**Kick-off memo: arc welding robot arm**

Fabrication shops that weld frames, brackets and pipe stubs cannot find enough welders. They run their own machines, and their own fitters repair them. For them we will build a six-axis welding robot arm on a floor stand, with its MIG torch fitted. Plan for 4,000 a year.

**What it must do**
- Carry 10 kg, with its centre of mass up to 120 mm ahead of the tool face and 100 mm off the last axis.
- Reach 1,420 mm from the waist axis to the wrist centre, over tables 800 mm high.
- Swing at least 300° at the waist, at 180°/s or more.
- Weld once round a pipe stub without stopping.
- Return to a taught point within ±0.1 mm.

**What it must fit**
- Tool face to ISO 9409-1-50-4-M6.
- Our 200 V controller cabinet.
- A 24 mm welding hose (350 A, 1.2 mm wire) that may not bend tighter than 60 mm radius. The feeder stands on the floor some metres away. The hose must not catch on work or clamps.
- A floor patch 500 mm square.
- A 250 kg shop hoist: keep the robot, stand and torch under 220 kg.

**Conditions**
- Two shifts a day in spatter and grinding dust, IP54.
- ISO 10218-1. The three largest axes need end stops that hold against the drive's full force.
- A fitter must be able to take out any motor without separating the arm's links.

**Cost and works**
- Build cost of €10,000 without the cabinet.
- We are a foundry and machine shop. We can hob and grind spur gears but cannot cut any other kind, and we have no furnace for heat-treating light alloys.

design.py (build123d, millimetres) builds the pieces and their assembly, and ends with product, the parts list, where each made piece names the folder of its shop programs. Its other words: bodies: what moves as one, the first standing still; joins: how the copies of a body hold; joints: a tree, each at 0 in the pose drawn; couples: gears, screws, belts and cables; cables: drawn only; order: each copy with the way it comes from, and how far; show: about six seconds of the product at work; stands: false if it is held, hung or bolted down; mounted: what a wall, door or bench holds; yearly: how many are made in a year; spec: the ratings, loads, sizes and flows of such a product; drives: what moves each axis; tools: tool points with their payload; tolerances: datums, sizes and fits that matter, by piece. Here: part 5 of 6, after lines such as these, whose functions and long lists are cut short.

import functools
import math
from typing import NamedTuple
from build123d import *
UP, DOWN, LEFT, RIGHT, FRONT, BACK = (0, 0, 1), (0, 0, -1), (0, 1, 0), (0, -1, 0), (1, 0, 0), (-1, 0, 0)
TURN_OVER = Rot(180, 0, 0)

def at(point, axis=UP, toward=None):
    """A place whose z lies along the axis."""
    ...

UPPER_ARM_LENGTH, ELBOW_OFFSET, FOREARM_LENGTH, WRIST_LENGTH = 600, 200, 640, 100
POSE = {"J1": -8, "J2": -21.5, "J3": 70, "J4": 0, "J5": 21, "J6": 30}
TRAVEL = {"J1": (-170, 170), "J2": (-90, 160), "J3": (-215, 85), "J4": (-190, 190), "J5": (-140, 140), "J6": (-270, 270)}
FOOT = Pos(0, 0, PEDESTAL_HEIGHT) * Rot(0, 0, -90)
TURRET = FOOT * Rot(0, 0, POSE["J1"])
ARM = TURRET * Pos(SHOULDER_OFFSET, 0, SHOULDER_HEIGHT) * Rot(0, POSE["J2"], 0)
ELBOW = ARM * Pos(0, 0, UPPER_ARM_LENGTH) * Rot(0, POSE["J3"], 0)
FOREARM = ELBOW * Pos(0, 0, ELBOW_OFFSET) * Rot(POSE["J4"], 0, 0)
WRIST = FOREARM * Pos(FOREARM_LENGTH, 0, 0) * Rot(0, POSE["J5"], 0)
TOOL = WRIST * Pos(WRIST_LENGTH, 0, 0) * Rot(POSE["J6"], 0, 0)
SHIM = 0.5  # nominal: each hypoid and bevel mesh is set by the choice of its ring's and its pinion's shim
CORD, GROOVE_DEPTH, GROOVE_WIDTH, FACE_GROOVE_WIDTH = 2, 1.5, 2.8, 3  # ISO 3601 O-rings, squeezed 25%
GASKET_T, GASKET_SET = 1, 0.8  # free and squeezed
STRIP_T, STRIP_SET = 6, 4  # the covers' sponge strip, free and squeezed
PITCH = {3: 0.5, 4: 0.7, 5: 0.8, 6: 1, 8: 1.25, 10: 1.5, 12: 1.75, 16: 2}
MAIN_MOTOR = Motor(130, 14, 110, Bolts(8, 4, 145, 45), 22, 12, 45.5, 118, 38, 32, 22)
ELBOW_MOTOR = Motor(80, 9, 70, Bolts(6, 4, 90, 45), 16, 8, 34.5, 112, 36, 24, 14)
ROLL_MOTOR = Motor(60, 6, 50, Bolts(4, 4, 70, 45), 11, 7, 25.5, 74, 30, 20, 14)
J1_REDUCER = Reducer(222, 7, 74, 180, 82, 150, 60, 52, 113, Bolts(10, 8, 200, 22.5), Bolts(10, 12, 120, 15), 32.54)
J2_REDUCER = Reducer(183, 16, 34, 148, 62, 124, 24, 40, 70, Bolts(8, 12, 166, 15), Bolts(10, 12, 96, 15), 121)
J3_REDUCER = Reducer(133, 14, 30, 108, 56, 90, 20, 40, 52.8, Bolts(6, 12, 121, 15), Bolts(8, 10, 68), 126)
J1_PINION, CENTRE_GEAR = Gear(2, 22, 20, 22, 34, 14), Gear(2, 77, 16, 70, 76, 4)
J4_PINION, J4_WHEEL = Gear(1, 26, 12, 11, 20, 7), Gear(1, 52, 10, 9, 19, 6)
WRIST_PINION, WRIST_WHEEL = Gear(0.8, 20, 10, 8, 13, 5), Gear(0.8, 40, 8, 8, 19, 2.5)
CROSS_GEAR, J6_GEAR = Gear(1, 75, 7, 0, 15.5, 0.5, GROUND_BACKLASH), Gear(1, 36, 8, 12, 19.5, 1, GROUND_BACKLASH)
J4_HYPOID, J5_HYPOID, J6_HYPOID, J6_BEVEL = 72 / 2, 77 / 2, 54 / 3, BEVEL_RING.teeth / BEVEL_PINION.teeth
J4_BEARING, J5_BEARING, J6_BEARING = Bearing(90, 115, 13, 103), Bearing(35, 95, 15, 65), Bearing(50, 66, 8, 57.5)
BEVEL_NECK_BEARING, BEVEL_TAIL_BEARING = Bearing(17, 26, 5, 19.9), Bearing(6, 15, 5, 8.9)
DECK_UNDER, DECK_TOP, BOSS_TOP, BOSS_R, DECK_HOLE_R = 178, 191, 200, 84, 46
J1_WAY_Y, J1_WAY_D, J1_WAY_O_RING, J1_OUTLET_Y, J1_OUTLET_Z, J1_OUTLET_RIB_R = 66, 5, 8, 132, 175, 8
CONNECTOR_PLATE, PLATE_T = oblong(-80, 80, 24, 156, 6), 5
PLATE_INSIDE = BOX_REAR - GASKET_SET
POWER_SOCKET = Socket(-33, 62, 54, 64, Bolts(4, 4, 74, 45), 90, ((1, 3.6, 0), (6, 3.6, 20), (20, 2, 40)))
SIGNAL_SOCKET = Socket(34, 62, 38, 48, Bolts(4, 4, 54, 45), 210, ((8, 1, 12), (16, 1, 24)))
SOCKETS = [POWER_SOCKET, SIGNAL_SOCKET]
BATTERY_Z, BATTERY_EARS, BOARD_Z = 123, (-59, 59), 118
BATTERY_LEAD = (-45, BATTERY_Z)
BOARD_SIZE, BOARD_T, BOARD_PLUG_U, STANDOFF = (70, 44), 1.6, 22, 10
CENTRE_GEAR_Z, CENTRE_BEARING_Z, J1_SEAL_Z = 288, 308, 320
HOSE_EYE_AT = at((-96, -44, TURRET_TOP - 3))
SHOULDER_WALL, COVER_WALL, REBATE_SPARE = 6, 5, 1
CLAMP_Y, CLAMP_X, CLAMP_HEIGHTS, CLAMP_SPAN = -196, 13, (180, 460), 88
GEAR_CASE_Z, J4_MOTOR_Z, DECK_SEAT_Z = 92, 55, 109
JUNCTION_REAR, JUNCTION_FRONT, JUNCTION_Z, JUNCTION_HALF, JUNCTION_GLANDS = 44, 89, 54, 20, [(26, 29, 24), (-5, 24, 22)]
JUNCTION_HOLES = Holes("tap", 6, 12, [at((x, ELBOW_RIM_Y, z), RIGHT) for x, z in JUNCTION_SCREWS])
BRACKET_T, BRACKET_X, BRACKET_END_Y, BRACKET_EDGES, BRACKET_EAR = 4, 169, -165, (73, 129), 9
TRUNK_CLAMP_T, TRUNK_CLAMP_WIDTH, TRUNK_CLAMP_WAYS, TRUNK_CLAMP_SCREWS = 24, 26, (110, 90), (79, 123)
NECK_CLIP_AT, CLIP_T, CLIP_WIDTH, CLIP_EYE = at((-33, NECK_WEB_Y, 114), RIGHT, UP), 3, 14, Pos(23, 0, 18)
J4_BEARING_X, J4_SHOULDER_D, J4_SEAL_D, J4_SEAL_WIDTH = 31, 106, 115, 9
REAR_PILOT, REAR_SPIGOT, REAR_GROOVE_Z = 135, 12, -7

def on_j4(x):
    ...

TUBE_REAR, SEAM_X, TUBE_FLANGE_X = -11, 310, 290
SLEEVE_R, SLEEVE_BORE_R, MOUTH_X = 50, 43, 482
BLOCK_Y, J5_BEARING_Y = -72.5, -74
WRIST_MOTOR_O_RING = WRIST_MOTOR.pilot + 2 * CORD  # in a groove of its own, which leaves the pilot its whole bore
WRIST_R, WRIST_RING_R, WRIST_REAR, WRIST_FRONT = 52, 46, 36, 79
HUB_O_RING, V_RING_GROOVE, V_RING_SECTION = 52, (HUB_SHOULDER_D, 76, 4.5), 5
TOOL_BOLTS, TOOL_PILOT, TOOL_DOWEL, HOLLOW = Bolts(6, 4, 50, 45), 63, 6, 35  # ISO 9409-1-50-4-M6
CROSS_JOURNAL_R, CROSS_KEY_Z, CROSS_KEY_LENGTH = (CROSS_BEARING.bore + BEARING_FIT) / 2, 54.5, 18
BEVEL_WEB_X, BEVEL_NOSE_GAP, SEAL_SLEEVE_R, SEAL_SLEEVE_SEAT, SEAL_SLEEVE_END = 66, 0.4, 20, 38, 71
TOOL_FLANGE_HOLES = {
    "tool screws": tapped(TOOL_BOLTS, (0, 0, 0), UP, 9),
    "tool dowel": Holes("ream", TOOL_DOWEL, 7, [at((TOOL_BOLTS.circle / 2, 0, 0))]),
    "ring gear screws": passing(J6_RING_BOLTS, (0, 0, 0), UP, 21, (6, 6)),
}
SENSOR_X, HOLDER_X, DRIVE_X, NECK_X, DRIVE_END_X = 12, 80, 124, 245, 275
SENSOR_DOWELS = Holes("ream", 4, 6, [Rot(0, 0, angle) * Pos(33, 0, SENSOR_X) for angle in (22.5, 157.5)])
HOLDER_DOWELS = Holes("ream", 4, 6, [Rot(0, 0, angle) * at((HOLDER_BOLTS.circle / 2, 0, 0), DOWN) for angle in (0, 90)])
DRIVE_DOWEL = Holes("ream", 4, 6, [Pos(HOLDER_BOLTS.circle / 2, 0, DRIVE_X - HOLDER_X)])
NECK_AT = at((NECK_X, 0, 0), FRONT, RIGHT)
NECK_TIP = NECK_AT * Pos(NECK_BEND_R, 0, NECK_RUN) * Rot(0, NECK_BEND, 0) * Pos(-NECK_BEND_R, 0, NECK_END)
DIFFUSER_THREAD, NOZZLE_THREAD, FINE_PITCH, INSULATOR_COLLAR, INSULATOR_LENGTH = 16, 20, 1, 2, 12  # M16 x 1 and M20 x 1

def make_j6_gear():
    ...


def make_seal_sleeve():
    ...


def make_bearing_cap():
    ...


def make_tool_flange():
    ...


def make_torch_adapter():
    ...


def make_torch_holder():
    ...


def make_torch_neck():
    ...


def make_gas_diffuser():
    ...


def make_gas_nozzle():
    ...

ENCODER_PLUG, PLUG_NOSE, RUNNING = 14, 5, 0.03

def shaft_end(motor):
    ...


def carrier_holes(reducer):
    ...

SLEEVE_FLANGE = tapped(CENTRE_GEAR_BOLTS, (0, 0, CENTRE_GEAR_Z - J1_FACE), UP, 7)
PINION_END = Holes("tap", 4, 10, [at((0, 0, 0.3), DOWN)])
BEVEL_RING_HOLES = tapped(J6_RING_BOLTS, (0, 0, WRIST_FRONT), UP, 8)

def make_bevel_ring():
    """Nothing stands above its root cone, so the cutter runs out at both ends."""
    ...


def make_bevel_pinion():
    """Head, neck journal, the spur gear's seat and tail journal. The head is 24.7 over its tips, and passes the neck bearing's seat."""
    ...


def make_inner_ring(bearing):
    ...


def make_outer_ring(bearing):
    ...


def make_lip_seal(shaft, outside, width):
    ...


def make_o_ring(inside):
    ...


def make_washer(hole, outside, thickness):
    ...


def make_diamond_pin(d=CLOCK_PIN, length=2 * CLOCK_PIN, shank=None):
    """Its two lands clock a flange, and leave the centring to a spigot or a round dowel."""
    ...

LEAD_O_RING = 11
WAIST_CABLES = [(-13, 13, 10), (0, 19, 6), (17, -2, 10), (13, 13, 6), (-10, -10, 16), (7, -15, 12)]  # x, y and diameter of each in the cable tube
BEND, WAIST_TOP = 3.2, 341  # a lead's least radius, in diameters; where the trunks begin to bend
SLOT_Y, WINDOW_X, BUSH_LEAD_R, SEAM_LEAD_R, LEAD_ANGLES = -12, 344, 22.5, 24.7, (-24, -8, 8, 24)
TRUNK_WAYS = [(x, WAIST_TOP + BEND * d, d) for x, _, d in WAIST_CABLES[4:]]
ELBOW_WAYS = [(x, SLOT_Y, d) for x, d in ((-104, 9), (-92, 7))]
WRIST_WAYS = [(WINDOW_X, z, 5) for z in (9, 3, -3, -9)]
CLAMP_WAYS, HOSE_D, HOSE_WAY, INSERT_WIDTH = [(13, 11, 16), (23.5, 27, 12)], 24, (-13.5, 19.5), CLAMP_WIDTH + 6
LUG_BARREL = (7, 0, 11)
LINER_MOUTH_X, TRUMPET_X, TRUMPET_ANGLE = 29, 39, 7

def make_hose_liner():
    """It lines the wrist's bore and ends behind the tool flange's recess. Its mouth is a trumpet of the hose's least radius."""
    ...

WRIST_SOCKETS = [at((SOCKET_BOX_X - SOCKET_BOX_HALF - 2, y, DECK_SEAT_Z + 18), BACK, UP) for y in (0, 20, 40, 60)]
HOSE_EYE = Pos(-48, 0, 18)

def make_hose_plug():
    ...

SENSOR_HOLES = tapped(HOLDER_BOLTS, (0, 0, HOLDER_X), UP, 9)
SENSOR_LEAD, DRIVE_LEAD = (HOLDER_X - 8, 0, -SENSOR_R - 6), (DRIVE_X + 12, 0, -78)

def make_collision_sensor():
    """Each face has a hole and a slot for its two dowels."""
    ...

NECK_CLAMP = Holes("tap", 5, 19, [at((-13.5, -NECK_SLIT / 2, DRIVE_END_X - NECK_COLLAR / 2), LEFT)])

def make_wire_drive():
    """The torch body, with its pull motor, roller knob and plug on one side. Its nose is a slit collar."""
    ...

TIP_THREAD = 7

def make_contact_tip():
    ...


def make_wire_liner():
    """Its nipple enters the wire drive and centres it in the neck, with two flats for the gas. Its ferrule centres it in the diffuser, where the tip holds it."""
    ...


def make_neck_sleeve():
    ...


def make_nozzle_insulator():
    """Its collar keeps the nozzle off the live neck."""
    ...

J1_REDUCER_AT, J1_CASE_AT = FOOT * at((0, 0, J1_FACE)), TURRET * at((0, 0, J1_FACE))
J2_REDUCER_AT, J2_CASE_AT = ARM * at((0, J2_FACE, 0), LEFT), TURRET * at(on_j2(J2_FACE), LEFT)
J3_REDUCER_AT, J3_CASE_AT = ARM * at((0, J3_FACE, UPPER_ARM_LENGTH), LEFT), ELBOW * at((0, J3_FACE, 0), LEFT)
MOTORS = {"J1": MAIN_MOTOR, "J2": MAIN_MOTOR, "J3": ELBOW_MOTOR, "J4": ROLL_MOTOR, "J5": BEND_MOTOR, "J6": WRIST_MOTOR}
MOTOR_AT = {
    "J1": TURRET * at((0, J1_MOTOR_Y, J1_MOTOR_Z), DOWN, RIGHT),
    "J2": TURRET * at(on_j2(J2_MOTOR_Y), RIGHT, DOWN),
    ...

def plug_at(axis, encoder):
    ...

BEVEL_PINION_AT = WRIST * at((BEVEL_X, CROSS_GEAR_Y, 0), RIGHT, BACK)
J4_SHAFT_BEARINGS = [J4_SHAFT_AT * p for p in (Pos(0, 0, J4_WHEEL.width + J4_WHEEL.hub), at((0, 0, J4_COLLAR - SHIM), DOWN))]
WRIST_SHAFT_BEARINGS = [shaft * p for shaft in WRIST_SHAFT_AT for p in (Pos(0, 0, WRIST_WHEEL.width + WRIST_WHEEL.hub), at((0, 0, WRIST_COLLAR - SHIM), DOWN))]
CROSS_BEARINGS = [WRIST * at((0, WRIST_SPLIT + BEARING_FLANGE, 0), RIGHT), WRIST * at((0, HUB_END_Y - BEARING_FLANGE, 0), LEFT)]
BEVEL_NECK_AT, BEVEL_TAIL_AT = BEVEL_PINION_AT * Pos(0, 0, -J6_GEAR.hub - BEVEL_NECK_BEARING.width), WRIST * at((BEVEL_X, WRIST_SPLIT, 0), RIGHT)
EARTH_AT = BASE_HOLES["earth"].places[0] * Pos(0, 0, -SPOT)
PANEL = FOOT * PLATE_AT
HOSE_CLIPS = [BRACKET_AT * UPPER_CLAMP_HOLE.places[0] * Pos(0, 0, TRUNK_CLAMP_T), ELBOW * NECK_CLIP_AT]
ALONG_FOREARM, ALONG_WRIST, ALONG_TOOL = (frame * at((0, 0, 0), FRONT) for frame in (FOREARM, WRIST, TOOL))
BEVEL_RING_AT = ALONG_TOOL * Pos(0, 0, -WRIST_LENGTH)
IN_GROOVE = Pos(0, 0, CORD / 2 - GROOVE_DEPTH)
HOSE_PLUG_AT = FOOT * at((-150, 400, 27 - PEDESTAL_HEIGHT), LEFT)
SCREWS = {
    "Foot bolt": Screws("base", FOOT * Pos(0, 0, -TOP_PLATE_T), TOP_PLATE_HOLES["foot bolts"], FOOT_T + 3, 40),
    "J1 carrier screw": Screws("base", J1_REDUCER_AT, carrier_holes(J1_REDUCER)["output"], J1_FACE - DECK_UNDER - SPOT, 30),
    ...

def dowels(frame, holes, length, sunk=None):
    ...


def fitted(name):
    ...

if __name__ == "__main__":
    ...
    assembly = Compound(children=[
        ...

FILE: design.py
        BEVEL_NECK_AT * make_outer_ring(BEVEL_NECK_BEARING),  # Bevel neck bearing outer-1
        BEVEL_NECK_AT * make_inner_ring(BEVEL_NECK_BEARING),  # Bevel neck bearing inner-1
        BEVEL_TAIL_AT * make_outer_ring(BEVEL_TAIL_BEARING),  # Bevel tail bearing outer-1
        BEVEL_TAIL_AT * make_inner_ring(BEVEL_TAIL_BEARING),  # Bevel tail bearing inner-1
        BEVEL_PINION_AT * make_bevel_pinion(),  # Bevel pinion-1
        BEVEL_PINION_AT * Pos(0, 0, J6_GEAR.width) * TURN_OVER * make_j6_gear(),  # J6 gear-1
        ALONG_WRIST * Pos(0, 0, WRIST_REAR + 4) * make_lip_seal(2 * SEAL_SLEEVE_R, 47, 4),  # J6 rear seal-1
        ALONG_WRIST * Pos(0, 0, WRIST_FRONT - 3) * make_outer_ring(J6_BEARING),  # J6 bearing outer-1
        ALONG_WRIST * Pos(0, 0, WRIST_FRONT - 3) * make_inner_ring(J6_BEARING),  # J6 bearing inner-1
        ALONG_WRIST * Pos(0, 0, WRIST_FRONT) * make_bearing_cap(),  # Bearing cap-1
        ALONG_WRIST * at((0, 0, WRIST_FRONT + 14), DOWN) * make_lip_seal(TOOL_PILOT, 71, 5),  # J6 front seal-1
        ALONG_WRIST * at((0, 0, WRIST_FRONT), DOWN) * IN_GROOVE * make_o_ring(J6_BEARING.outside + 1),  # Bearing cap O-ring-1
        BEVEL_RING_AT * make_bevel_ring(),  # Bevel ring-1
        BEVEL_RING_AT * make_seal_sleeve(),  # Seal sleeve-1
        BEVEL_RING_AT * at((0, 0, WRIST_FRONT - 3), DOWN) * make_washer(50.1, 56, SHIM),  # Bevel ring shim-1
        BEVEL_TAIL_AT * TURN_OVER * make_washer(6.1, 8.5, SHIM),  # Bevel pinion shim-1

        BEVEL_RING_AT * make_hose_liner(),  # Hose liner-1
        ALONG_TOOL * make_tool_flange(),  # Tool flange-1
        ALONG_TOOL * TOOL_FLANGE_HOLES["tool dowel"].places[0] * Pos(0, 0, -6) * make_diamond_pin(TOOL_DOWEL, 16, 6),  # Tool dowel-1
        ALONG_TOOL * make_torch_adapter(),  # Torch adapter-1
        ALONG_TOOL * make_collision_sensor(),  # Collision sensor-1
        ALONG_TOOL * Pos(0, 0, HOLDER_X) * make_torch_holder(),  # Torch holder-1
        *[*dowels(ALONG_TOOL, SENSOR_DOWELS, 10), *[pin for holes in (HOLDER_DOWELS, DRIVE_DOWEL) for pin in dowels(ALONG_TOOL * Pos(0, 0, HOLDER_X), holes, 10)]],  # Torch dowel
        ALONG_TOOL * make_wire_drive(),  # Wire drive-1
        TOOL * NECK_AT * make_torch_neck(),  # Torch neck-1
        TOOL * NECK_AT * make_neck_sleeve(),  # Neck sleeve-1
        TOOL * NECK_AT * make_wire_liner(),  # Wire liner-1
        TOOL * NECK_TIP * make_gas_diffuser(),  # Gas diffuser-1
        TOOL * NECK_TIP * make_nozzle_insulator(),  # Nozzle insulator-1
        TOOL * NECK_TIP * Pos(0, 0, 26) * make_contact_tip(),  # Contact tip-1
        TOOL * NECK_TIP * make_gas_nozzle(),  # Gas nozzle-1
        HOSE_PLUG_AT * make_hose_plug(),  # Hose plug-1
        *fitted("Foot bolt"),  # Foot bolt
        *fitted("J1 carrier screw"),  # J1 carrier screw
        *fitted("Cable tube screw"),  # Cable tube screw
        *fitted("Connector plate screw"),  # Connector plate screw
        *fitted("Socket screw, thread lock"),  # Socket screw, thread lock
        *fitted("Battery box screw, nylon patch"),  # Battery box screw, nylon patch
        *fitted("Board screw, thread lock"),  # Board screw, thread lock
        *fitted("Earth screw, nylon patch"),  # Earth screw, nylon patch
        *fitted("Stop pin screw, nylon patch"),  # Stop pin screw, nylon patch
        *fitted("J1 case screw"),  # J1 case screw
        *fitted("J1 dog screw"),  # J1 dog screw
        *fitted("J1 motor screw"),  # J1 motor screw
        *fitted("J2 case screw"),  # J2 case screw
        *fitted("J2 motor screw"),  # J2 motor screw
        *fitted("Shoulder cover screw"),  # Shoulder cover screw
        *fitted("Hose eye screw"),  # Hose eye screw
        *fitted("Waist clamp screw"),  # Waist clamp screw
        *fitted("Centre gear screw"),  # Centre gear screw
        *fitted("J1 pinion screw, thread lock"),  # J1 pinion screw, thread lock
        *fitted("J2 pinion screw, thread lock"),  # J2 pinion screw, thread lock
        *fitted("J3 pinion screw, thread lock"),  # J3 pinion screw, thread lock
        *fitted("J4 pinion screw, thread lock"),  # J4 pinion screw, thread lock
        *fitted("J5 pinion screw, thread lock"),  # J5 pinion screw, thread lock
        *fitted("J6 pinion screw, thread lock"),  # J6 pinion screw, thread lock
        *fitted("J2 carrier screw"),  # J2 carrier screw
        *fitted("J3 carrier screw"),  # J3 carrier screw
        *fitted("J2 buffer screw"),  # J2 buffer screw
        *fitted("J3 buffer screw"),  # J3 buffer screw
        *fitted("Blanking screw"),  # Blanking screw
        *fitted("Harness clamp screw"),  # Harness clamp screw
        *fitted("J3 case screw"),  # J3 case screw
        *fitted("J3 motor screw"),  # J3 motor screw
        *fitted("Retainer screw"),  # Retainer screw
        *fitted("Rear cover screw"),  # Rear cover screw
        *fitted("Pinion housing screw"),  # Pinion housing screw
        *fitted("Gear case screw"),  # Gear case screw
        *fitted("J4 motor screw"),  # J4 motor screw
        *fitted("Junction box screw"),  # Junction box screw
        *fitted("Socket box screw"),  # Socket box screw
        *fitted("Trunk clamp screw, nylon patch"),  # Trunk clamp screw, nylon patch
        *fitted("Clamp and clip screw, nylon patch"),  # Clamp and clip screw, nylon patch
        *fitted("Hose clip screw, nylon patch"),  # Hose clip screw, nylon patch
        *fitted("Elbow cover screw"),  # Elbow cover screw
        *fitted("J4 wheel screw, thread lock"),  # J4 wheel screw, thread lock
        *fitted("J4 ring screw"),  # J4 ring screw
        *fitted("Seam screw"),  # Seam screw
        *fitted("J5 bearing screw, thread lock"),  # J5 bearing screw, thread lock
        *fitted("Drive block screw"),  # Drive block screw
        *fitted("Wrist motor screw"),  # Wrist motor screw
        *fitted("Motor plate screw"),  # Motor plate screw
        *fitted("Tie screw"),  # Tie screw
        *fitted("Side cover screw"),  # Side cover screw
        *fitted("J1 drain plug"),  # J1 drain plug
        *fitted("Arm drain plug"),  # Arm drain plug
        *fitted("J4 drain plug"),  # J4 drain plug
        *fitted("Grease plug"),  # Grease plug
        *fitted("Wrist grease plug"),  # Wrist grease plug
        *fitted("J5 wheel screw, thread lock"),  # J5 wheel screw, thread lock
        *fitted("J6 wheel screw, thread lock"),  # J6 wheel screw, thread lock
        *fitted("J5 ring screw"),  # J5 ring screw
        *fitted("Wrist hub screw"),  # Wrist hub screw
        *fitted("Bearing cap screw"),  # Bearing cap screw
        *fitted("Cross shaft screw, thread lock"),  # Cross shaft screw, thread lock
        *fitted("Bevel ring screw"),  # Bevel ring screw
        *fitted("Adapter screw"),  # Adapter screw
        *fitted("Sensor screw"),  # Sensor screw
        *fitted("Holder screw"),  # Holder screw
        *fitted("Holder set screw, nylon patch"),  # Holder set screw, nylon patch
        *fitted("Neck clamp screw"),  # Neck clamp screw
    ])


# ---------------------------------------------------------------- pieces

YELLOW, GREY, BLACK = "#e0a826 paint", "#3c3d42 paint", "#17181b paint"
CAST, BAR, MILD, GEAR_STEEL, TOUGH = "aluminium A356", "aluminium 6061-T6", "mild steel S235", "case-hardening steel 16MnCr5", "alloy steel 42CrMo4"
MADE = {
    "Floor plate": (MILD, BLACK), "Column": (MILD, BLACK), "Top plate": (MILD, BLACK), "Base": ("ductile iron", GREY),
    "Connector plate": ("steel DC01", GREY), "Connector gasket": ("rubber NBR", "black rubber"),
    "Battery board": ("FR4", "green plastic"), "Cable tube": ("steel C45", "blackened steel"),
    "Turret": (CAST, YELLOW), "Shoulder cover": (CAST, YELLOW), "J1 dog": (TOUGH, "blackened steel"), "J1 stop pin": (TOUGH, "blackened steel"),
    "Upper arm": (CAST, YELLOW), "Harness clamp": ("steel DC01", BLACK),
    "Elbow housing": (CAST, YELLOW), "Elbow cover": (CAST, YELLOW), "J4 retainer": (MILD, "blackened steel"), "Rear cover": (CAST, YELLOW),
    "Guide tube": ("steel C45", "blackened steel"), "Pinion housing": (BAR, "aluminium"), "J4 gear case": (CAST, "aluminium"),
    "Forearm tube": (CAST, YELLOW), "J4 spacer": ("steel C45", "blackened steel"), "Forearm housing": (CAST, YELLOW),
    "Forearm gasket": ("rubber NBR", "black rubber"), "Side cover": ("aluminium 5052-H32", YELLOW), "J5 shim": ("steel DC01", "steel"),
    "Drive block": (CAST, "aluminium"), "Wrist hub": (CAST, YELLOW), "Wrist housing": (CAST, YELLOW),
    "Bearing cap": ("steel C45", "blackened steel"), "Tool flange": ("steel C45", "blackened steel"),
    "Torch adapter": (BAR, "black anodised aluminium"), "Torch holder": (BAR, "aluminium"), "Torch neck": ("copper", "copper"),
    "Gas diffuser": ("brass C360", "brass"), "Gas nozzle": ("copper", "nickel"),
    **{sleeve: ("steel C45", "steel") for sleeve in ("J4 pinion spacer", "Wrist pinion spacer", "Cross spacer")},
    **{gear: (GEAR_STEEL, "steel") for gear in ("J1 pinion", "Centre gear", "J4 pinion", "J4 wheel", "Wrist pinion", "Wrist wheel", "Cross shaft", "J6 gear")},
    "Motor plate": (CAST, "aluminium"), "Bulkhead seal": ("rubber NBR", "black rubber"), "Conduit": ("PA6", "black plastic"), "Conduit ring": ("acetal (POM)", "black plastic"),
    "Seal sleeve": ("steel C45", "blackened steel"), "Harness bracket": (MILD, YELLOW),
}


def threads(*hole_sets):
    return [{"male": False, "d": holes.d, "pitch": PITCH[holes.d], "from": list(place.position), "to": list((place * Pos(0, 0, -holes.depth)).position)}
            for holes in hole_sets if holes.kind == "tap" for place in holes.places]


def bought(name, grams, finish="steel", material="steel", holes=(), **more):
    return {"bought": name, "grams": grams, "finish": finish, "material": material, **({"threads": threads(*holes)} if holes else {}), **more}


def stud(d, length):
    return [{"male": True, "d": d, "pitch": PITCH[d], "from": [0, 0, 0], "to": [0, 0, -length]}]


def servo(axis, rating, brake, grams):
    name = f"{axis} AC servo motor 200 V {rating}, with shaft seal, 24 V spring brake {brake} N m and 20-bit absolute encoder"
    return {f"{axis} motor stator": bought(name, grams[0], BLACK), f"{axis} motor rotor": bought(name, grams[1], holes=[shaft_end(MOTORS[axis])]),
            f"{axis} brake": bought(name, grams[2], BLACK), f"{axis} encoder": bought(name, grams[3], "#c0281e plastic", "PBT-GF30")}


def o_ring(inside):
    return {"bought": f"ORING {inside:g}x{CORD}", "material": "rubber NBR"}


def cycloidal(axis, reducer, size, grams, input_holes=()):
    name = f"two-stage cycloidal reducer of the size RV-{size}, ratio {reducer.ratio}, with angular-contact main bearings"
    parts = {"reducer case": dict(finish="blackened steel"), "reducer carrier": dict(holes=carrier_holes(reducer).values()), "cycloid disc": {}, "crankshaft": {},
             "main bearing": {}, "input gear": dict(holes=input_holes), "output seal": dict(finish="black rubber", material="rubber FKM")}
    return {**{f"{axis} {part}": bought(name, weight, **words) for (part, words), weight in zip(parts.items(), grams)},
            f"{axis} O-ring": o_ring(reducer.spigot - 2 * GROOVE_DEPTH), f"{axis} carrier O-ring": o_ring(reducer.bore + 2 * CORD)}


def rings(piece, name, inner, outer):
    return {f"{piece} inner": bought(name, inner), f"{piece} outer": bought(name, outer)}


def seal(size, grams):
    return bought(f"radial lip seal {size}", grams, "black rubber", "rubber NBR")


BEVEL_SET = "lapped pair of straight bevel gears, 18 and 50 teeth, module 1.2"
BOUGHT = {
    **servo("J1", "1.5 kW 4.8 N m", 12, (4300, 1700, 1200, 250)), **servo("J2", "2 kW 6.4 N m", 12, (4600, 1800, 1200, 250)),
    **servo("J3", "1 kW 3.2 N m", 3.2, (2100, 750, 600, 120)), **servo("J4", "400 W 1.27 N m", 1.3, (850, 280, 400, 70)),
    **servo("J5", "200 W 0.64 N m", 0.64, (450, 145, 200, 40)), **servo("J6", "150 W 0.48 N m", 0.5, (380, 120, 190, 40)),
    **cycloidal("J1", J1_REDUCER, "50C hollow", (7200, 3800, 850, 120, 300, 650, 25), [SLEEVE_FLANGE]),
    **cycloidal("J2", J2_REDUCER, "60N", (3300, 3200, 620, 170, 220, 170, 20)),
    **cycloidal("J3", J3_REDUCER, "25N", (1250, 1450, 270, 75, 120, 70, 12)),
    **rings("Centre bearing", "thin ball bearing 6814, 70 x 90 x 10", 55, 80),
    **rings("J4 bearing", "crossed roller bearing SX011818, 90 x 115 x 13", 140, 170),
    **rings("J5 bearing", "sealed crossed roller bearing 35 x 95 x 15, RU66 size with plain holes in both rings", 240, 380),
    **rings("J6 bearing", "crossed roller bearing RA5008, 50 x 66 x 8", 35, 45),
    **rings("J4 pinion bearing", "angular-contact ball bearing 7201 B, 12 x 32 x 10", 12, 24),
    **rings("Wrist pinion bearing", "angular-contact ball bearing 7201 B, 12 x 32 x 10", 12, 24),
    **rings("Cross bearing", "flanged ball bearing F6901, 12 x 24 x 6", 4, 8),
    **{f"Bevel {end} bearing {part}": {"bought": f"BEARING {size}"} for end, size in (("neck", 6803), ("tail", 696)) for part in ("inner", "outer")},
    "J4 ring gear": bought("hypoid reducer set 72:2, offset 38", 860), "J4 hypoid pinion": bought("hypoid reducer set 72:2, offset 38", 150, holes=[PINION_END]),
    "J5 ring gear": bought("hypoid reducer set 77:2, offset 21", 170), "J5 hypoid pinion": bought("hypoid reducer set 77:2, offset 21", 115, holes=[PINION_END]),
    "J6 ring gear": bought("hypoid reducer set 54:3, offset 21", 240), "J6 hypoid pinion": bought("hypoid reducer set 54:3, offset 21", 115, holes=[PINION_END]),
    "Bevel ring": bought(BEVEL_SET, 150, holes=[BEVEL_RING_HOLES]), "Bevel pinion": bought(BEVEL_SET, 35),
    "Bevel ring shim": bought("shim ring 50 x 56 x 0.5", 2), "Bevel pinion shim": bought("shim ring 6 x 8.5 x 0.5", 0.1),
    "Cable tube seal": seal("56 x 72 x 8", 18), "J4 front seal": seal("100 x 115 x 9", 35), "J4 rear seal": seal("60 x 70 x 7", 12),
    "J6 rear seal": seal("40 x 47 x 4", 3), "J6 front seal": seal("63 x 71 x 5", 6), "J5 output seal": seal("67 x 75 x 6", 7),
    "J5 dust seal": bought("V-ring seal VA-60", 6, "black rubber", "rubber FKM"), "Wrist hub O-ring": o_ring(HUB_O_RING), "Grease way O-ring": o_ring(J1_WAY_O_RING),
    "Main motor O-ring": o_ring(MAIN_MOTOR.pilot + CORD), "J3 motor O-ring": o_ring(ELBOW_MOTOR.pilot + CORD), "J4 motor O-ring": o_ring(ROLL_MOTOR.pilot + CORD),
    "Rear cover O-ring": o_ring(REAR_PILOT - 2 * GROOVE_DEPTH), "Gear case O-ring": o_ring(59), "Bearing cap O-ring": o_ring(J6_BEARING.outside + 1),
    "J4 wear sleeve": bought("ground stainless wear sleeve for a lip seal, 100 x 16", 10, material="stainless steel 304"),
    "J4 shim": bought("shim ring DIN 988 90 x 110 x 0.5", 12), "J6 shim": bought("shim ring 12 x 15.5 x 0.5", 0.3), "Pinion shim": bought("shim ring DIN 988 12 x 18 x 0.5", 0.6),
    "Wrist motor O-ring": o_ring(WRIST_MOTOR_O_RING), "Power socket O-ring": o_ring(POWER_SOCKET.d + CORD), "Socket O-ring": o_ring(SIGNAL_SOCKET.d + CORD), "Battery O-ring": o_ring(LEAD_O_RING),
    "Floor anchor": bought("bonded floor anchor M16 with nut and washer", 110, "zinc steel", hosted=True),  # its lower end is bonded into the floor
    "Foot washer": {"bought": "ISO7089 M16"}, "Standoff": {"bought": "STANDOFF M3x10"}, "Dowel": {"bought": "ISO2338 4x10"}, "Tool dowel": bought("diamond locating pin 6 x 16", 2.7),
    "J2 carrier washer": {"bought": "ISO7089 M10"}, "J3 carrier washer": {"bought": "ISO7089 M8"}, "Foot dowel": {"bought": "ISO2338 12x24"}, "J1 dog dowel": {"bought": "ISO2338 16x40"},
    "Clocking dowel": bought("diamond locating pin 6 x 12", 2.2), "Diamond pin": bought("diamond locating pin 4 x 10", 0.8), "Torch dowel": {"bought": "ISO2338 4x10"},
    "Main pinion washer": bought("shaft end washer 6.6 x 28 x 2.5", 11),
    "End washer": bought("shaft end washer 4.5 x 16 x 1.5", 2), "Wrist pinion washer": bought("shaft end washer 3.4 x 12 x 0.8", 0.6), "Wheel washer": bought("shaft end washer 4.3 x 12 x 2", 1.5),
    "Cable bush": bought("split cable bush 54 x 75, five ways", 105, "black rubber", "rubber NBR"),
    "Hose liner": bought("hose liner 35 x 24.6 with bell mouth, polyurethane", 43, "black rubber", "TPU"),
    **{f"{link} grommet": bought(f"split cable grommet with strain relief, {ways} ways", grams, "black rubber", "rubber NBR")
       for link, ways, grams in (("Turret", "two", 80), ("Elbow", "two", 6), ("Forearm", "four thin", 19))},
    "Clamp insert": bought("split cable clamp insert 25, 16 and 12", 58, "black rubber", "rubber NBR"),
    "Waist clamp": bought("cable clamp frame 60, two screws", 18, "black plastic", "PA6-GF30"),
    "Waist clamp insert": bought("split cable clamp insert 60 with strain relief, six ways", 30, "black rubber", "rubber NBR"),
    "Earth lug": bought("angled ring terminal M5, 4 mm2", 2, "copper", "copper"),
    "Parallel key": bought(f"parallel key DIN 6885 A 4 x 4 x {CROSS_KEY_LENGTH}", 2),
    "Power socket": bought("keyed flange socket with cable clamp for motors and brakes, shell 36, 27 contacts, 500 V 35 A", 320, "aluminium", "aluminium"),
    "Signal socket": bought("keyed flange socket with cable clamp for encoders, shell 24, 24 contacts, 60 V 5 A", 140, "aluminium", "aluminium"),
    "Battery box": bought("encoder backup battery 6 V, in a box with lid", 330, "black plastic", "ABS"),
    "Junction box": bought("harness junction box 64 x 45 x 40 with cable glands M25 and M20 and six lead grommets", 240, YELLOW, "aluminium", [JUNCTION_HOLES]),
    "Socket box": bought("connector box with four keyed sockets and tool socket", 280, "aluminium", "aluminium"),
    "Wrist lead plug": bought("keyed angled plug, 8 pins, 250 V 8 A, IP67", 13, "black plastic", "PA6-GF30"),
    "Trunk clamp": bought("split twin cable clamp 16 and 12", 25, "black plastic", "PA6"),
    **{f"{link} cover seal": bought(f"self-adhesive closed-cell EPDM foam strip {width} x {STRIP_T}", grams, "#8c8c84 plastic", "foam")
       for link, width, grams in (("Shoulder", SHOULDER_WALL, 8), ("Elbow", COVER_WALL, 5))},
    "Main motor plug": bought("keyed angled plug, power and brake, 35 A", 60, "black plastic", "PA6-GF30"),
    "Motor plug": bought("keyed angled plug, power and brake, 20 A", 14, "black plastic", "PA6-GF30"),
    "Encoder plug": bought("keyed angled plug, 8 pins", 12, "black plastic", "PA6-GF30"),
    "J1 buffer": bought("buffer sleeve 20 x 26 x 40, polyurethane", 11, "black rubber", "TPU"),
    "J2 buffer": bought("stop buffer 42 x 38, polyurethane on a steel bush with a spigot", 220, "black rubber"),
    "J3 buffer": bought("stop buffer 36 x 25, polyurethane on a steel bush with a spigot", 110, "black rubber"),
    "Hose eye": bought("hose holder 25", 55, "black plastic", "aluminium"),
    "Hose clip": bought("stand-off hose clip 25", 7, "black plastic", "PA6"),
    "Hose plug": bought("central connector of the welding hose, 350 A", 300, "black plastic", "PA6-GF30"),
    "Grease nipple": bought("grease nipple DIN 71412 M6", 4, "zinc steel", threads=stud(6, 5.5)),
    "Collision sensor": bought("hollow insulated collision sensor 24 V", 750, "#6b666c paint", "aluminium", [SENSOR_HOLES]),
    "Wire drive": bought("insulated push-pull torch body 350 A with wire drive and sealed, keyed neck clamp", 1250, "black plastic", "aluminium", [NECK_CLAMP]),
    "Nozzle insulator": bought("threaded ceramic nozzle insulator M16 x 1 to M20 x 1", 3, "#e8e4da plastic", "alumina ceramic", threads=[
        {"male": male, "d": d, "pitch": FINE_PITCH, "from": [0, 0, start], "to": [0, 0, INSULATOR_LENGTH]}
        for male, d, start in ((False, DIFFUSER_THREAD, 0), (True, NOZZLE_THREAD, INSULATOR_COLLAR))]),
    "Neck sleeve": bought("silicone insulating sleeve 18 x 1", 7, "black rubber", "silicone"),
    "Wire liner": bought("wound brass neck liner 1.6 x 3.8 for 1.2 wire, with centring nipple and ferrule", 18, "brass", "brass C260"),
    "Contact tip": bought("contact tip M6 x 28 for 1.2 wire", 9, "copper", "copper", threads=stud(6, TIP_THREAD)),
}


# ---------------------------------------------------------------- bodies and joints

def one(*pieces):
    return [f"{piece}-1" for piece in pieces]


def some(piece, *numbers):
    return [f"{piece}-{n}" for n in numbers]


def every(screw):
    return some(screw, *range(1, len(SCREWS[screw].holes.places) + 1))


def point(frame, *xyz):
    return [round(v, 3) for v in (frame * Pos(*xyz)).position]


def way(frame, direction):
    return [round(v, 6) for v in (frame * Pos(*direction)).position - frame.position]


def stator(axis):
    return one(f"{axis} motor stator", f"{axis} brake", f"{axis} encoder")


def plugs(axis):
    n = int(axis[1])
    return [f"Main motor plug-{n}" if n < 3 else f"Motor plug-{n - 2}", f"Encoder plug-{n}"]


def case(axis):
    return one(f"{axis} reducer case", f"{axis} output seal") + some(f"{axis} main bearing", 1, 2)


def carrier(axis):
    return one(f"{axis} reducer carrier") + some(f"{axis} cycloid disc", 1, 2) + some(f"{axis} crankshaft", 1, 2, 3)


def carrier_washers(axis):
    return [copy.replace("screw", "washer") for copy in every(f"{axis} carrier screw")]


def pins(n):
    return [f"Dowel-{n}", f"Diamond pin-{n}"]


def pair(bearing, n=1):
    return [f"{bearing} outer-{n}", f"{bearing} inner-{n}"]


BODIES = {
    "base": one("Floor plate", "Column", "Top plate", "Base", "Cable tube") + carrier("J1"),
    "turret": one("Turret", "Shoulder cover", "J1 dog", "Hose eye", "Turret grommet", "Cable tube seal", "Centre bearing outer", "J1 O-ring", "J2 O-ring") + some("Grease nipple", 1, 2)
    + one("J1 dog dowel", "Waist clamp", "Waist clamp insert", "Shoulder cover seal") + some("Clocking dowel", 2, 3) + some("Main motor O-ring", 1, 2) + case("J1") + case("J2") + stator("J1") + stator("J2") + plugs("J1") + plugs("J2"),
    "upper arm": one("Upper arm", "J2 buffer", "J2 carrier O-ring", "J3 carrier O-ring") + some("Harness clamp", 1, 2) + some("Clamp insert", 1, 2) + carrier("J2") + carrier("J3")
    + some("Clocking dowel", 4, 5) + carrier_washers("J2") + carrier_washers("J3"),
    "elbow": one("Elbow housing", "Elbow cover", "J4 retainer", "J4 front seal", "J4 bearing outer", "Rear cover", "Guide tube", "Cable bush", "Junction box", "Pinion housing", "J4 gear case", "J3 O-ring")
    + one("J3 motor O-ring", "J4 motor O-ring", "Rear cover O-ring", "Gear case O-ring", "Elbow grommet", "J3 buffer", "Conduit") + ["Clocking dowel-6"]
    + one("Elbow cover seal", "Socket box", "Harness bracket", "Trunk clamp") + some("Hose clip", 1, 2) + some("Wrist lead plug", 1, 2, 3, 4)
    + some("Grease nipple", 3, 4) + some("J4 pinion bearing outer", 1, 2) + case("J3") + stator("J3") + stator("J4") + plugs("J3") + plugs("J4"),
    "forearm": one("Forearm tube", "J4 bearing inner", "J4 spacer", "J4 ring gear", "J4 rear seal", "Forearm housing", "Forearm gasket", "Side cover", "Drive block", "J5 bearing outer")
    + one("J4 wear sleeve", "J4 shim", "Forearm grommet", "Motor plate", "Bulkhead seal", "Conduit ring", "J5 output seal") + ["Clocking dowel-7"] + some("Diamond pin", 1, 2) + some("Wrist motor O-ring", 1, 2)
    + some("Dowel", 1, 2) + some("Wrist pinion bearing outer", 1, 2, 3, 4) + stator("J5") + stator("J6") + plugs("J5") + plugs("J6"),
    "wrist": one("Wrist hub", "Wrist housing", "J5 bearing inner", "J5 ring gear", "J6 rear seal", "J6 bearing outer", "Bearing cap", "J6 front seal")
    + pins(3) + some("Cross bearing outer", 1, 2) + one("Bevel neck bearing outer", "Bevel tail bearing outer", "J5 shim", "Bearing cap O-ring", "J5 dust seal", "Wrist hub O-ring"),
    "flange": one("Tool flange", "J6 bearing inner", "Bevel ring", "Tool dowel", "Torch adapter", "Collision sensor", "Torch holder", "Wire drive", "Torch neck", "Gas diffuser",
                  "Neck sleeve", "Wire liner", "Nozzle insulator", "Contact tip", "Gas nozzle", "Hose liner", "Seal sleeve", "Bevel ring shim") + some("Torch dowel", 1, 2, 3, 4, 5),
    "J1 centre gear": one("J1 input gear", "Centre gear", "Centre bearing inner"),
    "J1 rotor": one("J1 motor rotor", "J1 pinion", "Main pinion washer"),
    "J2 rotor": one("J2 motor rotor", "J2 input gear"),
    "J3 rotor": one("J3 motor rotor", "J3 input gear"),
    "J4 rotor": one("J4 motor rotor", "J4 pinion") + ["End washer-3"],
    "J5 rotor": ["J5 motor rotor-1", "Wrist pinion-1", "Wrist pinion washer-1"],
    "J6 rotor": ["J6 motor rotor-1", "Wrist pinion-2", "Wrist pinion washer-2"],
    "J4 pinion shaft": one("J4 hypoid pinion", "J4 pinion spacer", "J4 wheel", "End washer", "Pinion shim") + some("J4 pinion bearing inner", 1, 2),
    "J5 pinion shaft": one("J5 hypoid pinion", "Wrist pinion spacer", "Wrist wheel", "Wheel washer") + ["Pinion shim-2"] + some("Wrist pinion bearing inner", 1, 2),
    "J6 pinion shaft": ["J6 hypoid pinion-1", "Wrist pinion spacer-2", "Wrist wheel-2", "Wheel washer-2", "Pinion shim-3"] + some("Wrist pinion bearing inner", 3, 4),
    "J6 cross shaft": one("Cross shaft", "Cross spacer", "J6 shim", "Parallel key", "J6 ring gear") + ["End washer-2"] + some("Cross bearing inner", 1, 2),
    "J6 bevel shaft": one("Bevel pinion", "J6 gear", "Bevel neck bearing inner", "Bevel tail bearing inner", "Bevel pinion shim"),
}


def hinge(name, on, moves, frame, axis=UP):
    limits = {"range": [end - POSE[name] for end in TRAVEL[name]]} if name in TRAVEL else {}
    return {"name": name, "type": "hinge", "on": on, "moves": moves, "at": point(frame, 0, 0, 0), "axis": way(frame, axis), **limits}


JOINTS = [
    hinge("J1", "base", "turret", J1_CASE_AT * Pos(0, 0, J1_REDUCER.length / 2)),
    hinge("J2", "turret", "upper arm", J2_CASE_AT * Pos(0, 0, J2_REDUCER.length / 2)),
    hinge("J3", "upper arm", "elbow", J3_CASE_AT * Pos(0, 0, J3_REDUCER.length / 2)),
    hinge("J4", "elbow", "forearm", ALONG_FOREARM * Pos(0, 0, J4_BEARING_X + J4_BEARING.width / 2)),
    hinge("J5", "forearm", "wrist", WRIST * Pos(0, J5_BEARING_Y + J5_BEARING.width / 2, 0), LEFT),
    hinge("J6", "wrist", "flange", ALONG_WRIST * Pos(0, 0, WRIST_FRONT)),
    *[hinge(f"{axis} rotor", link, f"{axis} rotor", MOTOR_AT[axis]) for axis, link in zip(MOTORS, ("turret", "turret", "elbow", "elbow", "forearm", "forearm"))],
    *[hinge(shaft, link, shaft, place) for shaft, link, place in (
        ("J1 centre gear", "turret", TURRET * Pos(0, 0, CENTRE_BEARING_Z)), ("J4 pinion shaft", "elbow", J4_SHAFT_BEARINGS[0]),
        ("J5 pinion shaft", "forearm", WRIST_SHAFT_BEARINGS[0]), ("J6 pinion shaft", "forearm", WRIST_SHAFT_BEARINGS[2]),
        ("J6 cross shaft", "wrist", CROSS_BEARINGS[0]), ("J6 bevel shaft", "wrist", BEVEL_PINION_AT))],
]


def unit(follows, drive, ratio, *pieces):
    return {"follows": follows, "drive": drive, "ratio": ratio, "between": one(*pieces), "unit": True}


def spur(follows, drive, follower, driver, *copies):
    return {"follows": follows, "drive": drive, "ratio": -driver.teeth / follower.teeth, "between": list(copies)}


COUPLES = [
    unit("J1 centre gear", "J1", J1_REDUCER.ratio, "J1 input gear", "J1 crankshaft"),
    {"follows": "J1 rotor", "drive": "J1 centre gear", "ratio": CENTRE_GEAR.teeth / J1_PINION.teeth, "between": one("J1 pinion", "Centre gear")},
    unit("J2 rotor", "J2", -J2_REDUCER.ratio, "J2 input gear", "J2 crankshaft"),
    unit("J3 rotor", "J3", J3_REDUCER.ratio, "J3 input gear", "J3 crankshaft"),
    unit("J4 pinion shaft", "J4", J4_HYPOID, "J4 hypoid pinion", "J4 ring gear"),
    spur("J4 rotor", "J4 pinion shaft", J4_PINION, J4_WHEEL, "J4 pinion-1", "J4 wheel-1"),
    unit("J5 pinion shaft", "J5", J5_HYPOID, "J5 hypoid pinion", "J5 ring gear"),
    spur("J5 rotor", "J5 pinion shaft", WRIST_PINION, WRIST_WHEEL, "Wrist pinion-1", "Wrist wheel-1"),
    {"follows": "J6 bevel shaft", "drive": "J6", "ratio": -J6_BEVEL, "between": one("Bevel pinion", "Bevel ring")},
    spur("J6 cross shaft", "J6 bevel shaft", CROSS_GEAR, J6_GEAR, "Cross shaft-1", "J6 gear-1"),
    unit("J6 pinion shaft", "J6 cross shaft", J6_HYPOID, "J6 hypoid pinion", "J6 ring gear"),  # it also turns with J5, which the controller adds
    spur("J6 rotor", "J6 pinion shaft", WRIST_PINION, WRIST_WHEEL, "Wrist pinion-2", "Wrist wheel-2"),
]

PRESSED = {
    "Top plate-1": some("Foot dowel", 1, 2), "Base-1": one("Clocking dowel"), "J1 stop pin-1": one("J1 buffer"), "Connector plate-1": some("Standoff", 1, 2, 3, 4),
    "Turret-1": one("Cable tube seal", "Turret grommet", "J1 dog dowel", "Waist clamp insert") + some("Clocking dowel", 2, 3), "J1 input gear-1": one("Centre bearing inner"),
    "Upper arm-1": some("Clocking dowel", 4, 5), "Guide tube-1": one("Cable bush"), "Cable bush-1": one("Conduit"),
    "J4 ring gear-1": one("J4 rear seal"), "Rear cover-1": one("Guide tube"),
    "Pinion housing-1": some("J4 pinion bearing outer", 1, 2), "J4 hypoid pinion-1": some("J4 pinion bearing inner", 1, 2),
    "Drive block-1": some("Wrist pinion bearing outer", 1, 2, 3, 4) + pins(2), "J5 hypoid pinion-1": some("Wrist pinion bearing inner", 1, 2),
    "J6 hypoid pinion-1": some("Wrist pinion bearing inner", 3, 4), "Forearm housing-1": pins(1) + one("Forearm grommet", "J5 output seal"),
    "Wrist housing-1": pins(3) + one("J6 rear seal"), "Wrist hub-1": some("Cross bearing outer", 1, 2) + one("Bevel tail bearing outer", "J5 dust seal"),
    "Cross shaft-1": some("Cross bearing inner", 1, 2), "Bevel pinion-1": one("Bevel neck bearing inner", "Bevel tail bearing inner", "J6 gear"),
    "Bearing cap-1": one("J6 front seal"), "Bevel ring-1": one("Seal sleeve"), "Seal sleeve-1": one("Hose liner"), "Tool flange-1": one("Tool dowel", "J6 bearing inner"), "Torch neck-1": one("Neck sleeve"),
    "Torch adapter-1": some("Torch dowel", 1, 2), "Torch holder-1": some("Torch dowel", 3, 4, 5), "Elbow housing-1": ["Elbow grommet-1", "J4 front seal-1", "Clocking dowel-6"],
    "Forearm tube-1": one("J4 bearing inner", "Conduit ring", "J4 wear sleeve") + ["Clocking dowel-7"],  # the sleeve is bedded in retaining compound too
    # Each plug is pushed in and locked by its own latch
    "Socket box-1": some("Wrist lead plug", 1, 2, 3, 4),
    **{f"{axis} {part}-1": [plug] for axis in MOTORS for part, plug in zip(("motor stator", "encoder"), plugs(axis))},
}


# ---------------------------------------------------------------- cables

FRAMES = {"base": FOOT, "turret": TURRET, "upper arm": ARM, "elbow": ELBOW, "forearm": FOREARM, "wrist": WRIST, "flange": TOOL}


def cable(d, bend, *legs, finish="black rubber"):
    """A cable through corners, given link by link, and rounded there to the bend's radius, or to the corner's own as its fourth number."""
    knots = [(body, (FRAMES[body] * Pos(*p[:3])).position) for body, *points in legs for p in points]
    radii = [(*p, bend)[3] for _, *points in legs for p in points]
    runs = [b - a for (_, a), (_, b) in zip(knots, knots[1:])]
    wish = [0, *(r * math.tan(math.radians(a.get_angle(b)) / 2) for r, a, b in zip(radii[1:], runs, runs[1:])), 0]
    room = [min(1, run.length / max(a + b, 1)) for run, a, b in zip(runs, wish, wish[1:])]
    reach = [w * min(a, b) for w, a, b in zip(wish, [1, *room], [*room, 1])]
    through = []
    for k, run in enumerate(runs):
        along = run.normalized()
        ends = [(knots[k][0], knots[k][1] + along * reach[k]), (knots[k + 1][0], knots[k + 1][1] - along * reach[k + 1])]
        for body, p in ends:
            if not through or (p - Vector(*through[-1][1])).length > 3:
                through.append([body, [round(v, 1) for v in p], [round(v, 3) for v in along]])
    return {"d": d, "finish": finish, "through": through}


def outlet(axis, encoder, link, lead):
    """The last two corners of a lead: in line with its plug, and at it."""
    size = ENCODER_PLUG if encoder else MOTORS[axis].plug
    return [point(FRAMES[link].inverse() * plug_at(axis, encoder), size + run, 0, size / 2) for run in (lead, 0)]


SOCKET_BACK = PLATE_INSIDE - PLATE_T + 24
# Nothing holds the waist's cables between their sockets and the turret's clamp: J1 twists 750 of length by 230 degrees a metre, and they are torsion cable for 360.
LOOP_HALF, LOOP_BEND = 105, 50
WAIST_LOOPS = [(24, -15), (60, -11), (98, 15), (88, 11), (42, 0), (74, 0)]  # for each: the height of its loop, and its place above the socket's centre


def from_socket(n):
    """From a socket, in a slack loop round one side of the base, to a place in the waist's cable tube."""
    socket, (height, dz) = SOCKETS[n % 2], WAIST_LOOPS[n]
    x, y, _ = point(Rot(0, 0, POSE["J1"]), *WAIST_CABLES[n][:2], 0)
    z, beside = socket.z + dz, math.copysign(LOOP_HALF, socket.y)
    loop = [(-122, socket.y, z), (-55, beside, z), (LOOP_HALF, beside, height), (LOOP_HALF, y, height), (x, y, height)]
    return ("base", (SOCKET_BACK, socket.y, z), *[(*corner, LOOP_BEND) for corner in loop], (x, y, DECK_UNDER))


def in_bore(x, angle, r):
    return (x, r * math.cos(math.radians(angle)), r * math.sin(math.radians(angle)))


JUNCTION_FLOOR = JUNCTION_Z - JUNCTION_HALF
LOWER_CLAMP, UPPER_CLAMP = CLAMP_HEIGHTS


def hanging(first, second):
    """One cable, which hangs free between two runs."""
    return {**first, "through": first["through"] + second["through"]}


def waist_lead(axis, encoder, top, lead, *between):
    n = 2 * (axis == "J2") + encoder
    x, y, d = WAIST_CABLES[n]
    return cable(d, 3.3 * d, from_socket(n), ("turret", (x, y, top), *between, *outlet(axis, encoder, "turret", lead)))


def trunk(socket, apart):
    """Between the arm's upper clamp and the bracket it loops outboard, 430 long. Over J3's range it keeps a radius of 60 and twists 260 degrees a metre each way."""
    (x, y, d), (gland_y, _, length), top, across = WAIST_CABLES[4 + socket], JUNCTION_GLANDS[socket], TRUNK_WAYS[socket][1], TRUNK_CLAMP_WAYS[socket]
    clamp_x, lie, ahead = CLAMP_X + CLAMP_WAYS[socket][0], CLAMP_Y - CLAMP_WAYS[socket][1], BRACKET_X + TRUNK_CLAMP_T / 2
    below = cable(d, 80, from_socket(4 + socket),
                  ("turret", (x, y, WAIST_TOP), (x, y, top), (x, y - BEND * d, top), (x, -150 + apart, top), (40 + apart, -203 - apart, 270 + apart), (175, -203 - apart, 300)),
                  ("upper arm", (clamp_x + 10, lie, 20), (clamp_x, lie, LOWER_CLAMP - 40), (clamp_x, lie, UPPER_CLAMP + 128 - apart), (152 - apart, -328 + apart, 600 - apart), (172 - apart, -290, 525)))
    return hanging(below, cable(d, BEND * d, ("elbow", (ahead, BRACKET_END_Y, across), (ahead, -75, across), (ahead, gland_y, JUNCTION_Z), (JUNCTION_FRONT + length, gland_y, JUNCTION_Z))))


def elbow_lead(axis, encoder, lead, *corners):
    """From the junction box to a motor under the cover."""
    d = 5 if encoder else 7
    return cable(d, BEND * d, ("elbow", *corners, *outlet(axis, encoder, "elbow", lead)))


def deck_lead(n, z):
    """From the junction box, along the wall and up into the socket box."""
    x, y, d = ELBOW_WAYS[n]
    return cable(d, BEND * d, ("elbow", (JUNCTION_REAR, y, z), (x, y, z), (x, y, DECK_SEAT_Z + 2 * GASKET_SET)))


def wrist_lead(axis, encoder, n):
    """From its plug on the socket box into the J4 bore, round the conduit and part of the way back for slack, and through the window to its motor."""
    plug, angle = point(WRIST_SOCKETS[n], ENCODER_PLUG, 0, ENCODER_PLUG / 2), LEAD_ANGLES[n]
    _, y, z = in_bore(0, angle, BUSH_LEAD_R)
    end = outlet(axis, encoder, "forearm", 0)[1]
    _, far_y, far_z = in_bore(0, angle + 180, SEAM_LEAD_R)
    return cable(5, 16, ("elbow", plug, (*plug[:2], 160), (-112 - 8 * n, y + 3 * n, ELBOW_OFFSET + z), (-86, y, ELBOW_OFFSET + z, 40), (8, y, ELBOW_OFFSET + z)),
                 ("forearm", *(in_bore(45 + 34 * k, angle + wound, 31) for k, wound in enumerate((45, 95, 145, 195, 240, 245, 215))), (278, far_y, far_z),
                  *[(WINDOW_X, window_y, WRIST_WAYS[n][1]) for window_y in (far_y, -52)], (min(WINDOW_X, end[0] - 19), end[1], end[2]), end))


HOSE_LIE = (CLAMP_X + HOSE_WAY[0], CLAMP_Y - HOSE_WAY[1])
EYE = point(HOSE_EYE_AT * HOSE_EYE, 0, 0, 0)
(CROSSING_X, _, CROSSING_Z), (_, BESIDE_Y, BESIDE_Z) = (point(ELBOW.inverse() * clip * CLIP_EYE, 0, 0, 0) for clip in HOSE_CLIPS)
HOSE_BEND, ARCH_X, ARCH_Z = 3.1 * HOSE_D, -240, 68

# Supply, all from the controller's cabinet, whose two-channel stop circuit opens the amplifier's contactor and drops the brakes:
#   200 V three-phase, one amplifier channel a motor, peak 28, 34, 17, 9, 5.5 and 4 A for J1 to J6, by the power socket;
#   24 V 2.8 A for the six brakes, one output each, by the power socket and each motor's power lead;
#   5 V 1.2 A and a serial line for each encoder, by the signal socket;
#   6 V 0.3 mA from the backup cells, through the battery board's fuse and diode, to the encoder leads behind the signal socket.
# J1 and J2 have leads of their own. J3 to J6 share a power trunk and a signal trunk as far as the junction box on the elbow.
# From there J3 and J4 have their own, and J5 and J6 share a power lead and a signal lead as far as the socket box.
# The cabinet has the breaker and the fuses. Its earth goes from the power socket to a screw of its own in the base, and by each power lead to that motor's link.
# The welding hose brings 350 A, wire, gas, 42 V 2 A for the wire drive and the collision sensor's 24 V loop from the power source. It slides in its eye, clamps and clips.
# It follows all of J3 in a loop 620 long, round that of the trunks, and from the bracket on it goes round with the elbow.
# Between the sleeve's mouth and the wrist it bows freely, and draws what J5 needs through the conduit; at either end of J5 its radius is still 70.
CABLES = [
    waist_lead("J1", False, 352, 20), waist_lead("J1", True, 352, 40), waist_lead("J2", False, 377, 10, (162, -2, 373)), waist_lead("J2", True, 365, 30, (142, 16, 356)),
    trunk(0, 0), trunk(1, 16),
    elbow_lead("J3", False, 55, (62, 24, JUNCTION_FLOOR), (62, 24, -47)), elbow_lead("J3", True, 131, (68, 10, JUNCTION_FLOOR), (68, 10, -47)),
    elbow_lead("J4", False, 38, (JUNCTION_REAR, 1, 47)), elbow_lead("J4", True, 60, (JUNCTION_REAR, -9, 48), (-80, -9, 48)),
    deck_lead(0, 58), deck_lead(1, 68),
    wrist_lead("J5", True, 0), wrist_lead("J5", False, 1), wrist_lead("J6", True, 2), wrist_lead("J6", False, 3),
    cable(3, 10, ("base", (PLATE_INSIDE, *BATTERY_LEAD), (PLATE_INSIDE + 32, *BATTERY_LEAD), (PLATE_INSIDE + 32, -BOARD_PLUG_U, BOARD_Z), (PLATE_INSIDE + 7, -BOARD_PLUG_U, BOARD_Z))),
    cable(3, 10, ("base", (PLATE_INSIDE + 7, BOARD_PLUG_U, BOARD_Z), (PLATE_INSIDE + 40, BOARD_PLUG_U, BOARD_Z), (PLATE_INSIDE + 40, 47, 68), (SOCKET_BACK, 47, 68))),
    cable(4, 14, ("base", (SOCKET_BACK, -17, 72), (-150, -17, 72), *[point(EARTH_AT * Pos(LUG_BARREL), 0, 0, z) for z in (30, 0)]), finish="#9acd32 plastic"),
    hanging(cable(HOSE_D, 130, ("base", (-150, 400, -403), (-150, 215, -385), (-125, 188, -220), (-100, 184, -20), (-100, 160, 170)),
                  ("turret", (EYE[0], 70, EYE[2]), (EYE[0], -150, EYE[2]), (70, -250, 215), (230, -245, 290)),
                  ("upper arm", (15, -245, 20), (*HOSE_LIE, LOWER_CLAMP - 45), (*HOSE_LIE, LOWER_CLAMP + 45), (62, -290, (LOWER_CLAMP + UPPER_CLAMP) / 2),
                   (*HOSE_LIE, UPPER_CLAMP - 45), (*HOSE_LIE, UPPER_CLAMP + 240), (150, -225, UPPER_CLAMP + 240)),
                  ("elbow", *[(*corner, HOSE_BEND) for corner in ((CROSSING_X, -236, CROSSING_Z), (CROSSING_X, BESIDE_Y, CROSSING_Z), (60, BESIDE_Y, BESIDE_Z), (-80, BESIDE_Y, BESIDE_Z),
                                                                  (-128, BESIDE_Y, ARCH_Z), (ARCH_X, BESIDE_Y, ARCH_Z), on_j4(ARCH_X), on_j4(0))]),
                  ("forearm", (SEAM_X, 0, 0), (MOUTH_X - 30, 0, 0))),
            cable(HOSE_D, 130, ("wrist", (TRUMPET_X, 0, 0)), ("flange", (0, 0, 0), (DRIVE_X - 24, 0, 0)))),
    cable(6, 30, ("flange", SENSOR_LEAD, (SENSOR_LEAD[0], 0, -58), (DRIVE_LEAD[0] - 34, 0, -106), (DRIVE_LEAD[0], 0, -102), DRIVE_LEAD)),
]


# ---------------------------------------------------------------- order of assembly

def put(copies, frame=None, direction=UP, travel=60):
    copies = [copies] if isinstance(copies, str) else copies
    return {"put": copies} if frame is None else {"put": copies, "from": way(frame, direction), "travel": travel}


def screw(name):
    s = SCREWS[name]
    return put(every(name), s.frame * s.holes.places[0], UP, s.length + 30)


def built(name, steps, frame, direction, travel):
    return [{"group": name, "steps": steps}, put("@" + name, frame, direction, travel)]


MOTOR_O_RINGS = {"J1": "Main motor O-ring-1", "J2": "Main motor O-ring-2", "J3": "J3 motor O-ring-1", "J4": "J4 motor O-ring-1", "J5": "Wrist motor O-ring-1", "J6": "Wrist motor O-ring-2"}


def motor_steps(axis):
    place, (rotor, *on_shaft) = MOTOR_AT[axis], BODIES[f"{axis} rotor"]
    steps = [put([*stator(axis), rotor]), *[put(copy, place) for copy in on_shaft], screw(f"{axis} pinion screw, thread lock"), put(plugs(axis), place, FRONT, 15), put(MOTOR_O_RINGS[axis], place)]
    return built(f"{axis} motor", steps, place, DOWN, MOTORS[axis].shaft_length + 20)


def cover_steps(cover, frame, *moves):
    """The strip is laid on first. moves: the way off, which lifts the strip from its seat."""
    return [{"group": cover.lower(), "steps": [put(f"{cover}-1"), {"put": [f"{cover} seal-1"], "in_place": "wound"}]},
            {"put": ["@" + cover.lower()], "path": [way(frame, move) for move in moves]}, screw(f"{cover} screw")]


def pinion_steps(axis, n):
    return [put(pair("Wrist pinion bearing", 2 * n - 1), FOREARM, BACK, 30), put(f"Wrist pinion spacer-{n}", FOREARM, FRONT), put(pair("Wrist pinion bearing", 2 * n), FOREARM, FRONT, 20),
            put(f"Pinion shim-{n + 1}", FOREARM, FRONT, 20), put(f"{axis} hypoid pinion-1", FOREARM, FRONT, 90), put(f"Wrist wheel-{n}", FOREARM, BACK, 30),
            put(f"Wheel washer-{n}", FOREARM, BACK, 30), screw(f"{axis} wheel screw, thread lock")]


PANEL_STEPS = [put("Connector plate-1"), put(some("Standoff", 1, 2, 3, 4), PANEL, DOWN, 20), put("Battery board-1", PANEL), screw("Board screw, thread lock"),
               put(one("Power socket O-ring", "Socket O-ring", "Battery O-ring"), PANEL, DOWN), put(one("Power socket", "Signal socket", "Battery box"), PANEL, DOWN), screw("Socket screw, thread lock"), screw("Battery box screw, nylon patch")]
CENTRE_GEAR_STEPS = [put("J1 input gear-1"), put("Centre gear-1", TURRET), screw("Centre gear screw"), put(pair("Centre bearing"), TURRET, UP, 20)]
WAIST_STEPS = [
    put("Turret-1"), put(["Clocking dowel-2", "J1 dog dowel-1"], TURRET, DOWN), put("Clocking dowel-3", TURRET, RIGHT), put("Cable tube seal-1", TURRET, DOWN, 80),
    *built("J1 reducer", [put(case("J1") + carrier("J1")), put("J1 O-ring-1", TURRET), *built("centre gear", CENTRE_GEAR_STEPS, TURRET, UP, 40)], TURRET, DOWN, 80),  # the bearing's outer ring floats in its H7 seat
    screw("J1 case screw"), put("J1 dog-1", TURRET, DOWN), screw("J1 dog screw"), put(one("J1 carrier O-ring", "Grease way O-ring"), FOOT, DOWN, 20),
    put("Cable tube-1", FOOT, DOWN, 160), screw("Cable tube screw"),
    *built("base", [put("Base-1"), put(one("Clocking dowel", "J1 stop pin"), FOOT), screw("Stop pin screw, nylon patch"), put("J1 buffer-1", FOOT), screw("J1 drain plug"),
                    put("Earth lug-1", FOOT, DOWN), screw("Earth screw, nylon patch")], FOOT, DOWN, 60), screw("J1 carrier screw"),
]
HUB_STEPS = [
    put("Wrist hub-1"), put(pair("Cross bearing", 1), WRIST, LEFT, 20), put("Cross spacer-1", WRIST, RIGHT), put(pair("Cross bearing", 2), WRIST, RIGHT, 20), put("Cross shaft-1", WRIST, LEFT, 80),
    *built("bevel shaft", [put("Bevel pinion-1"), put(pair("Bevel neck bearing"), WRIST, RIGHT, 30), put("J6 gear-1", WRIST, RIGHT, 30), put("Bevel pinion shim-1", WRIST, RIGHT, 20),
                           put(pair("Bevel tail bearing"), WRIST, RIGHT, 20)], WRIST, LEFT, 30),
    put(one("J5 dust seal", "Wrist hub O-ring"), WRIST, RIGHT, 40),
]
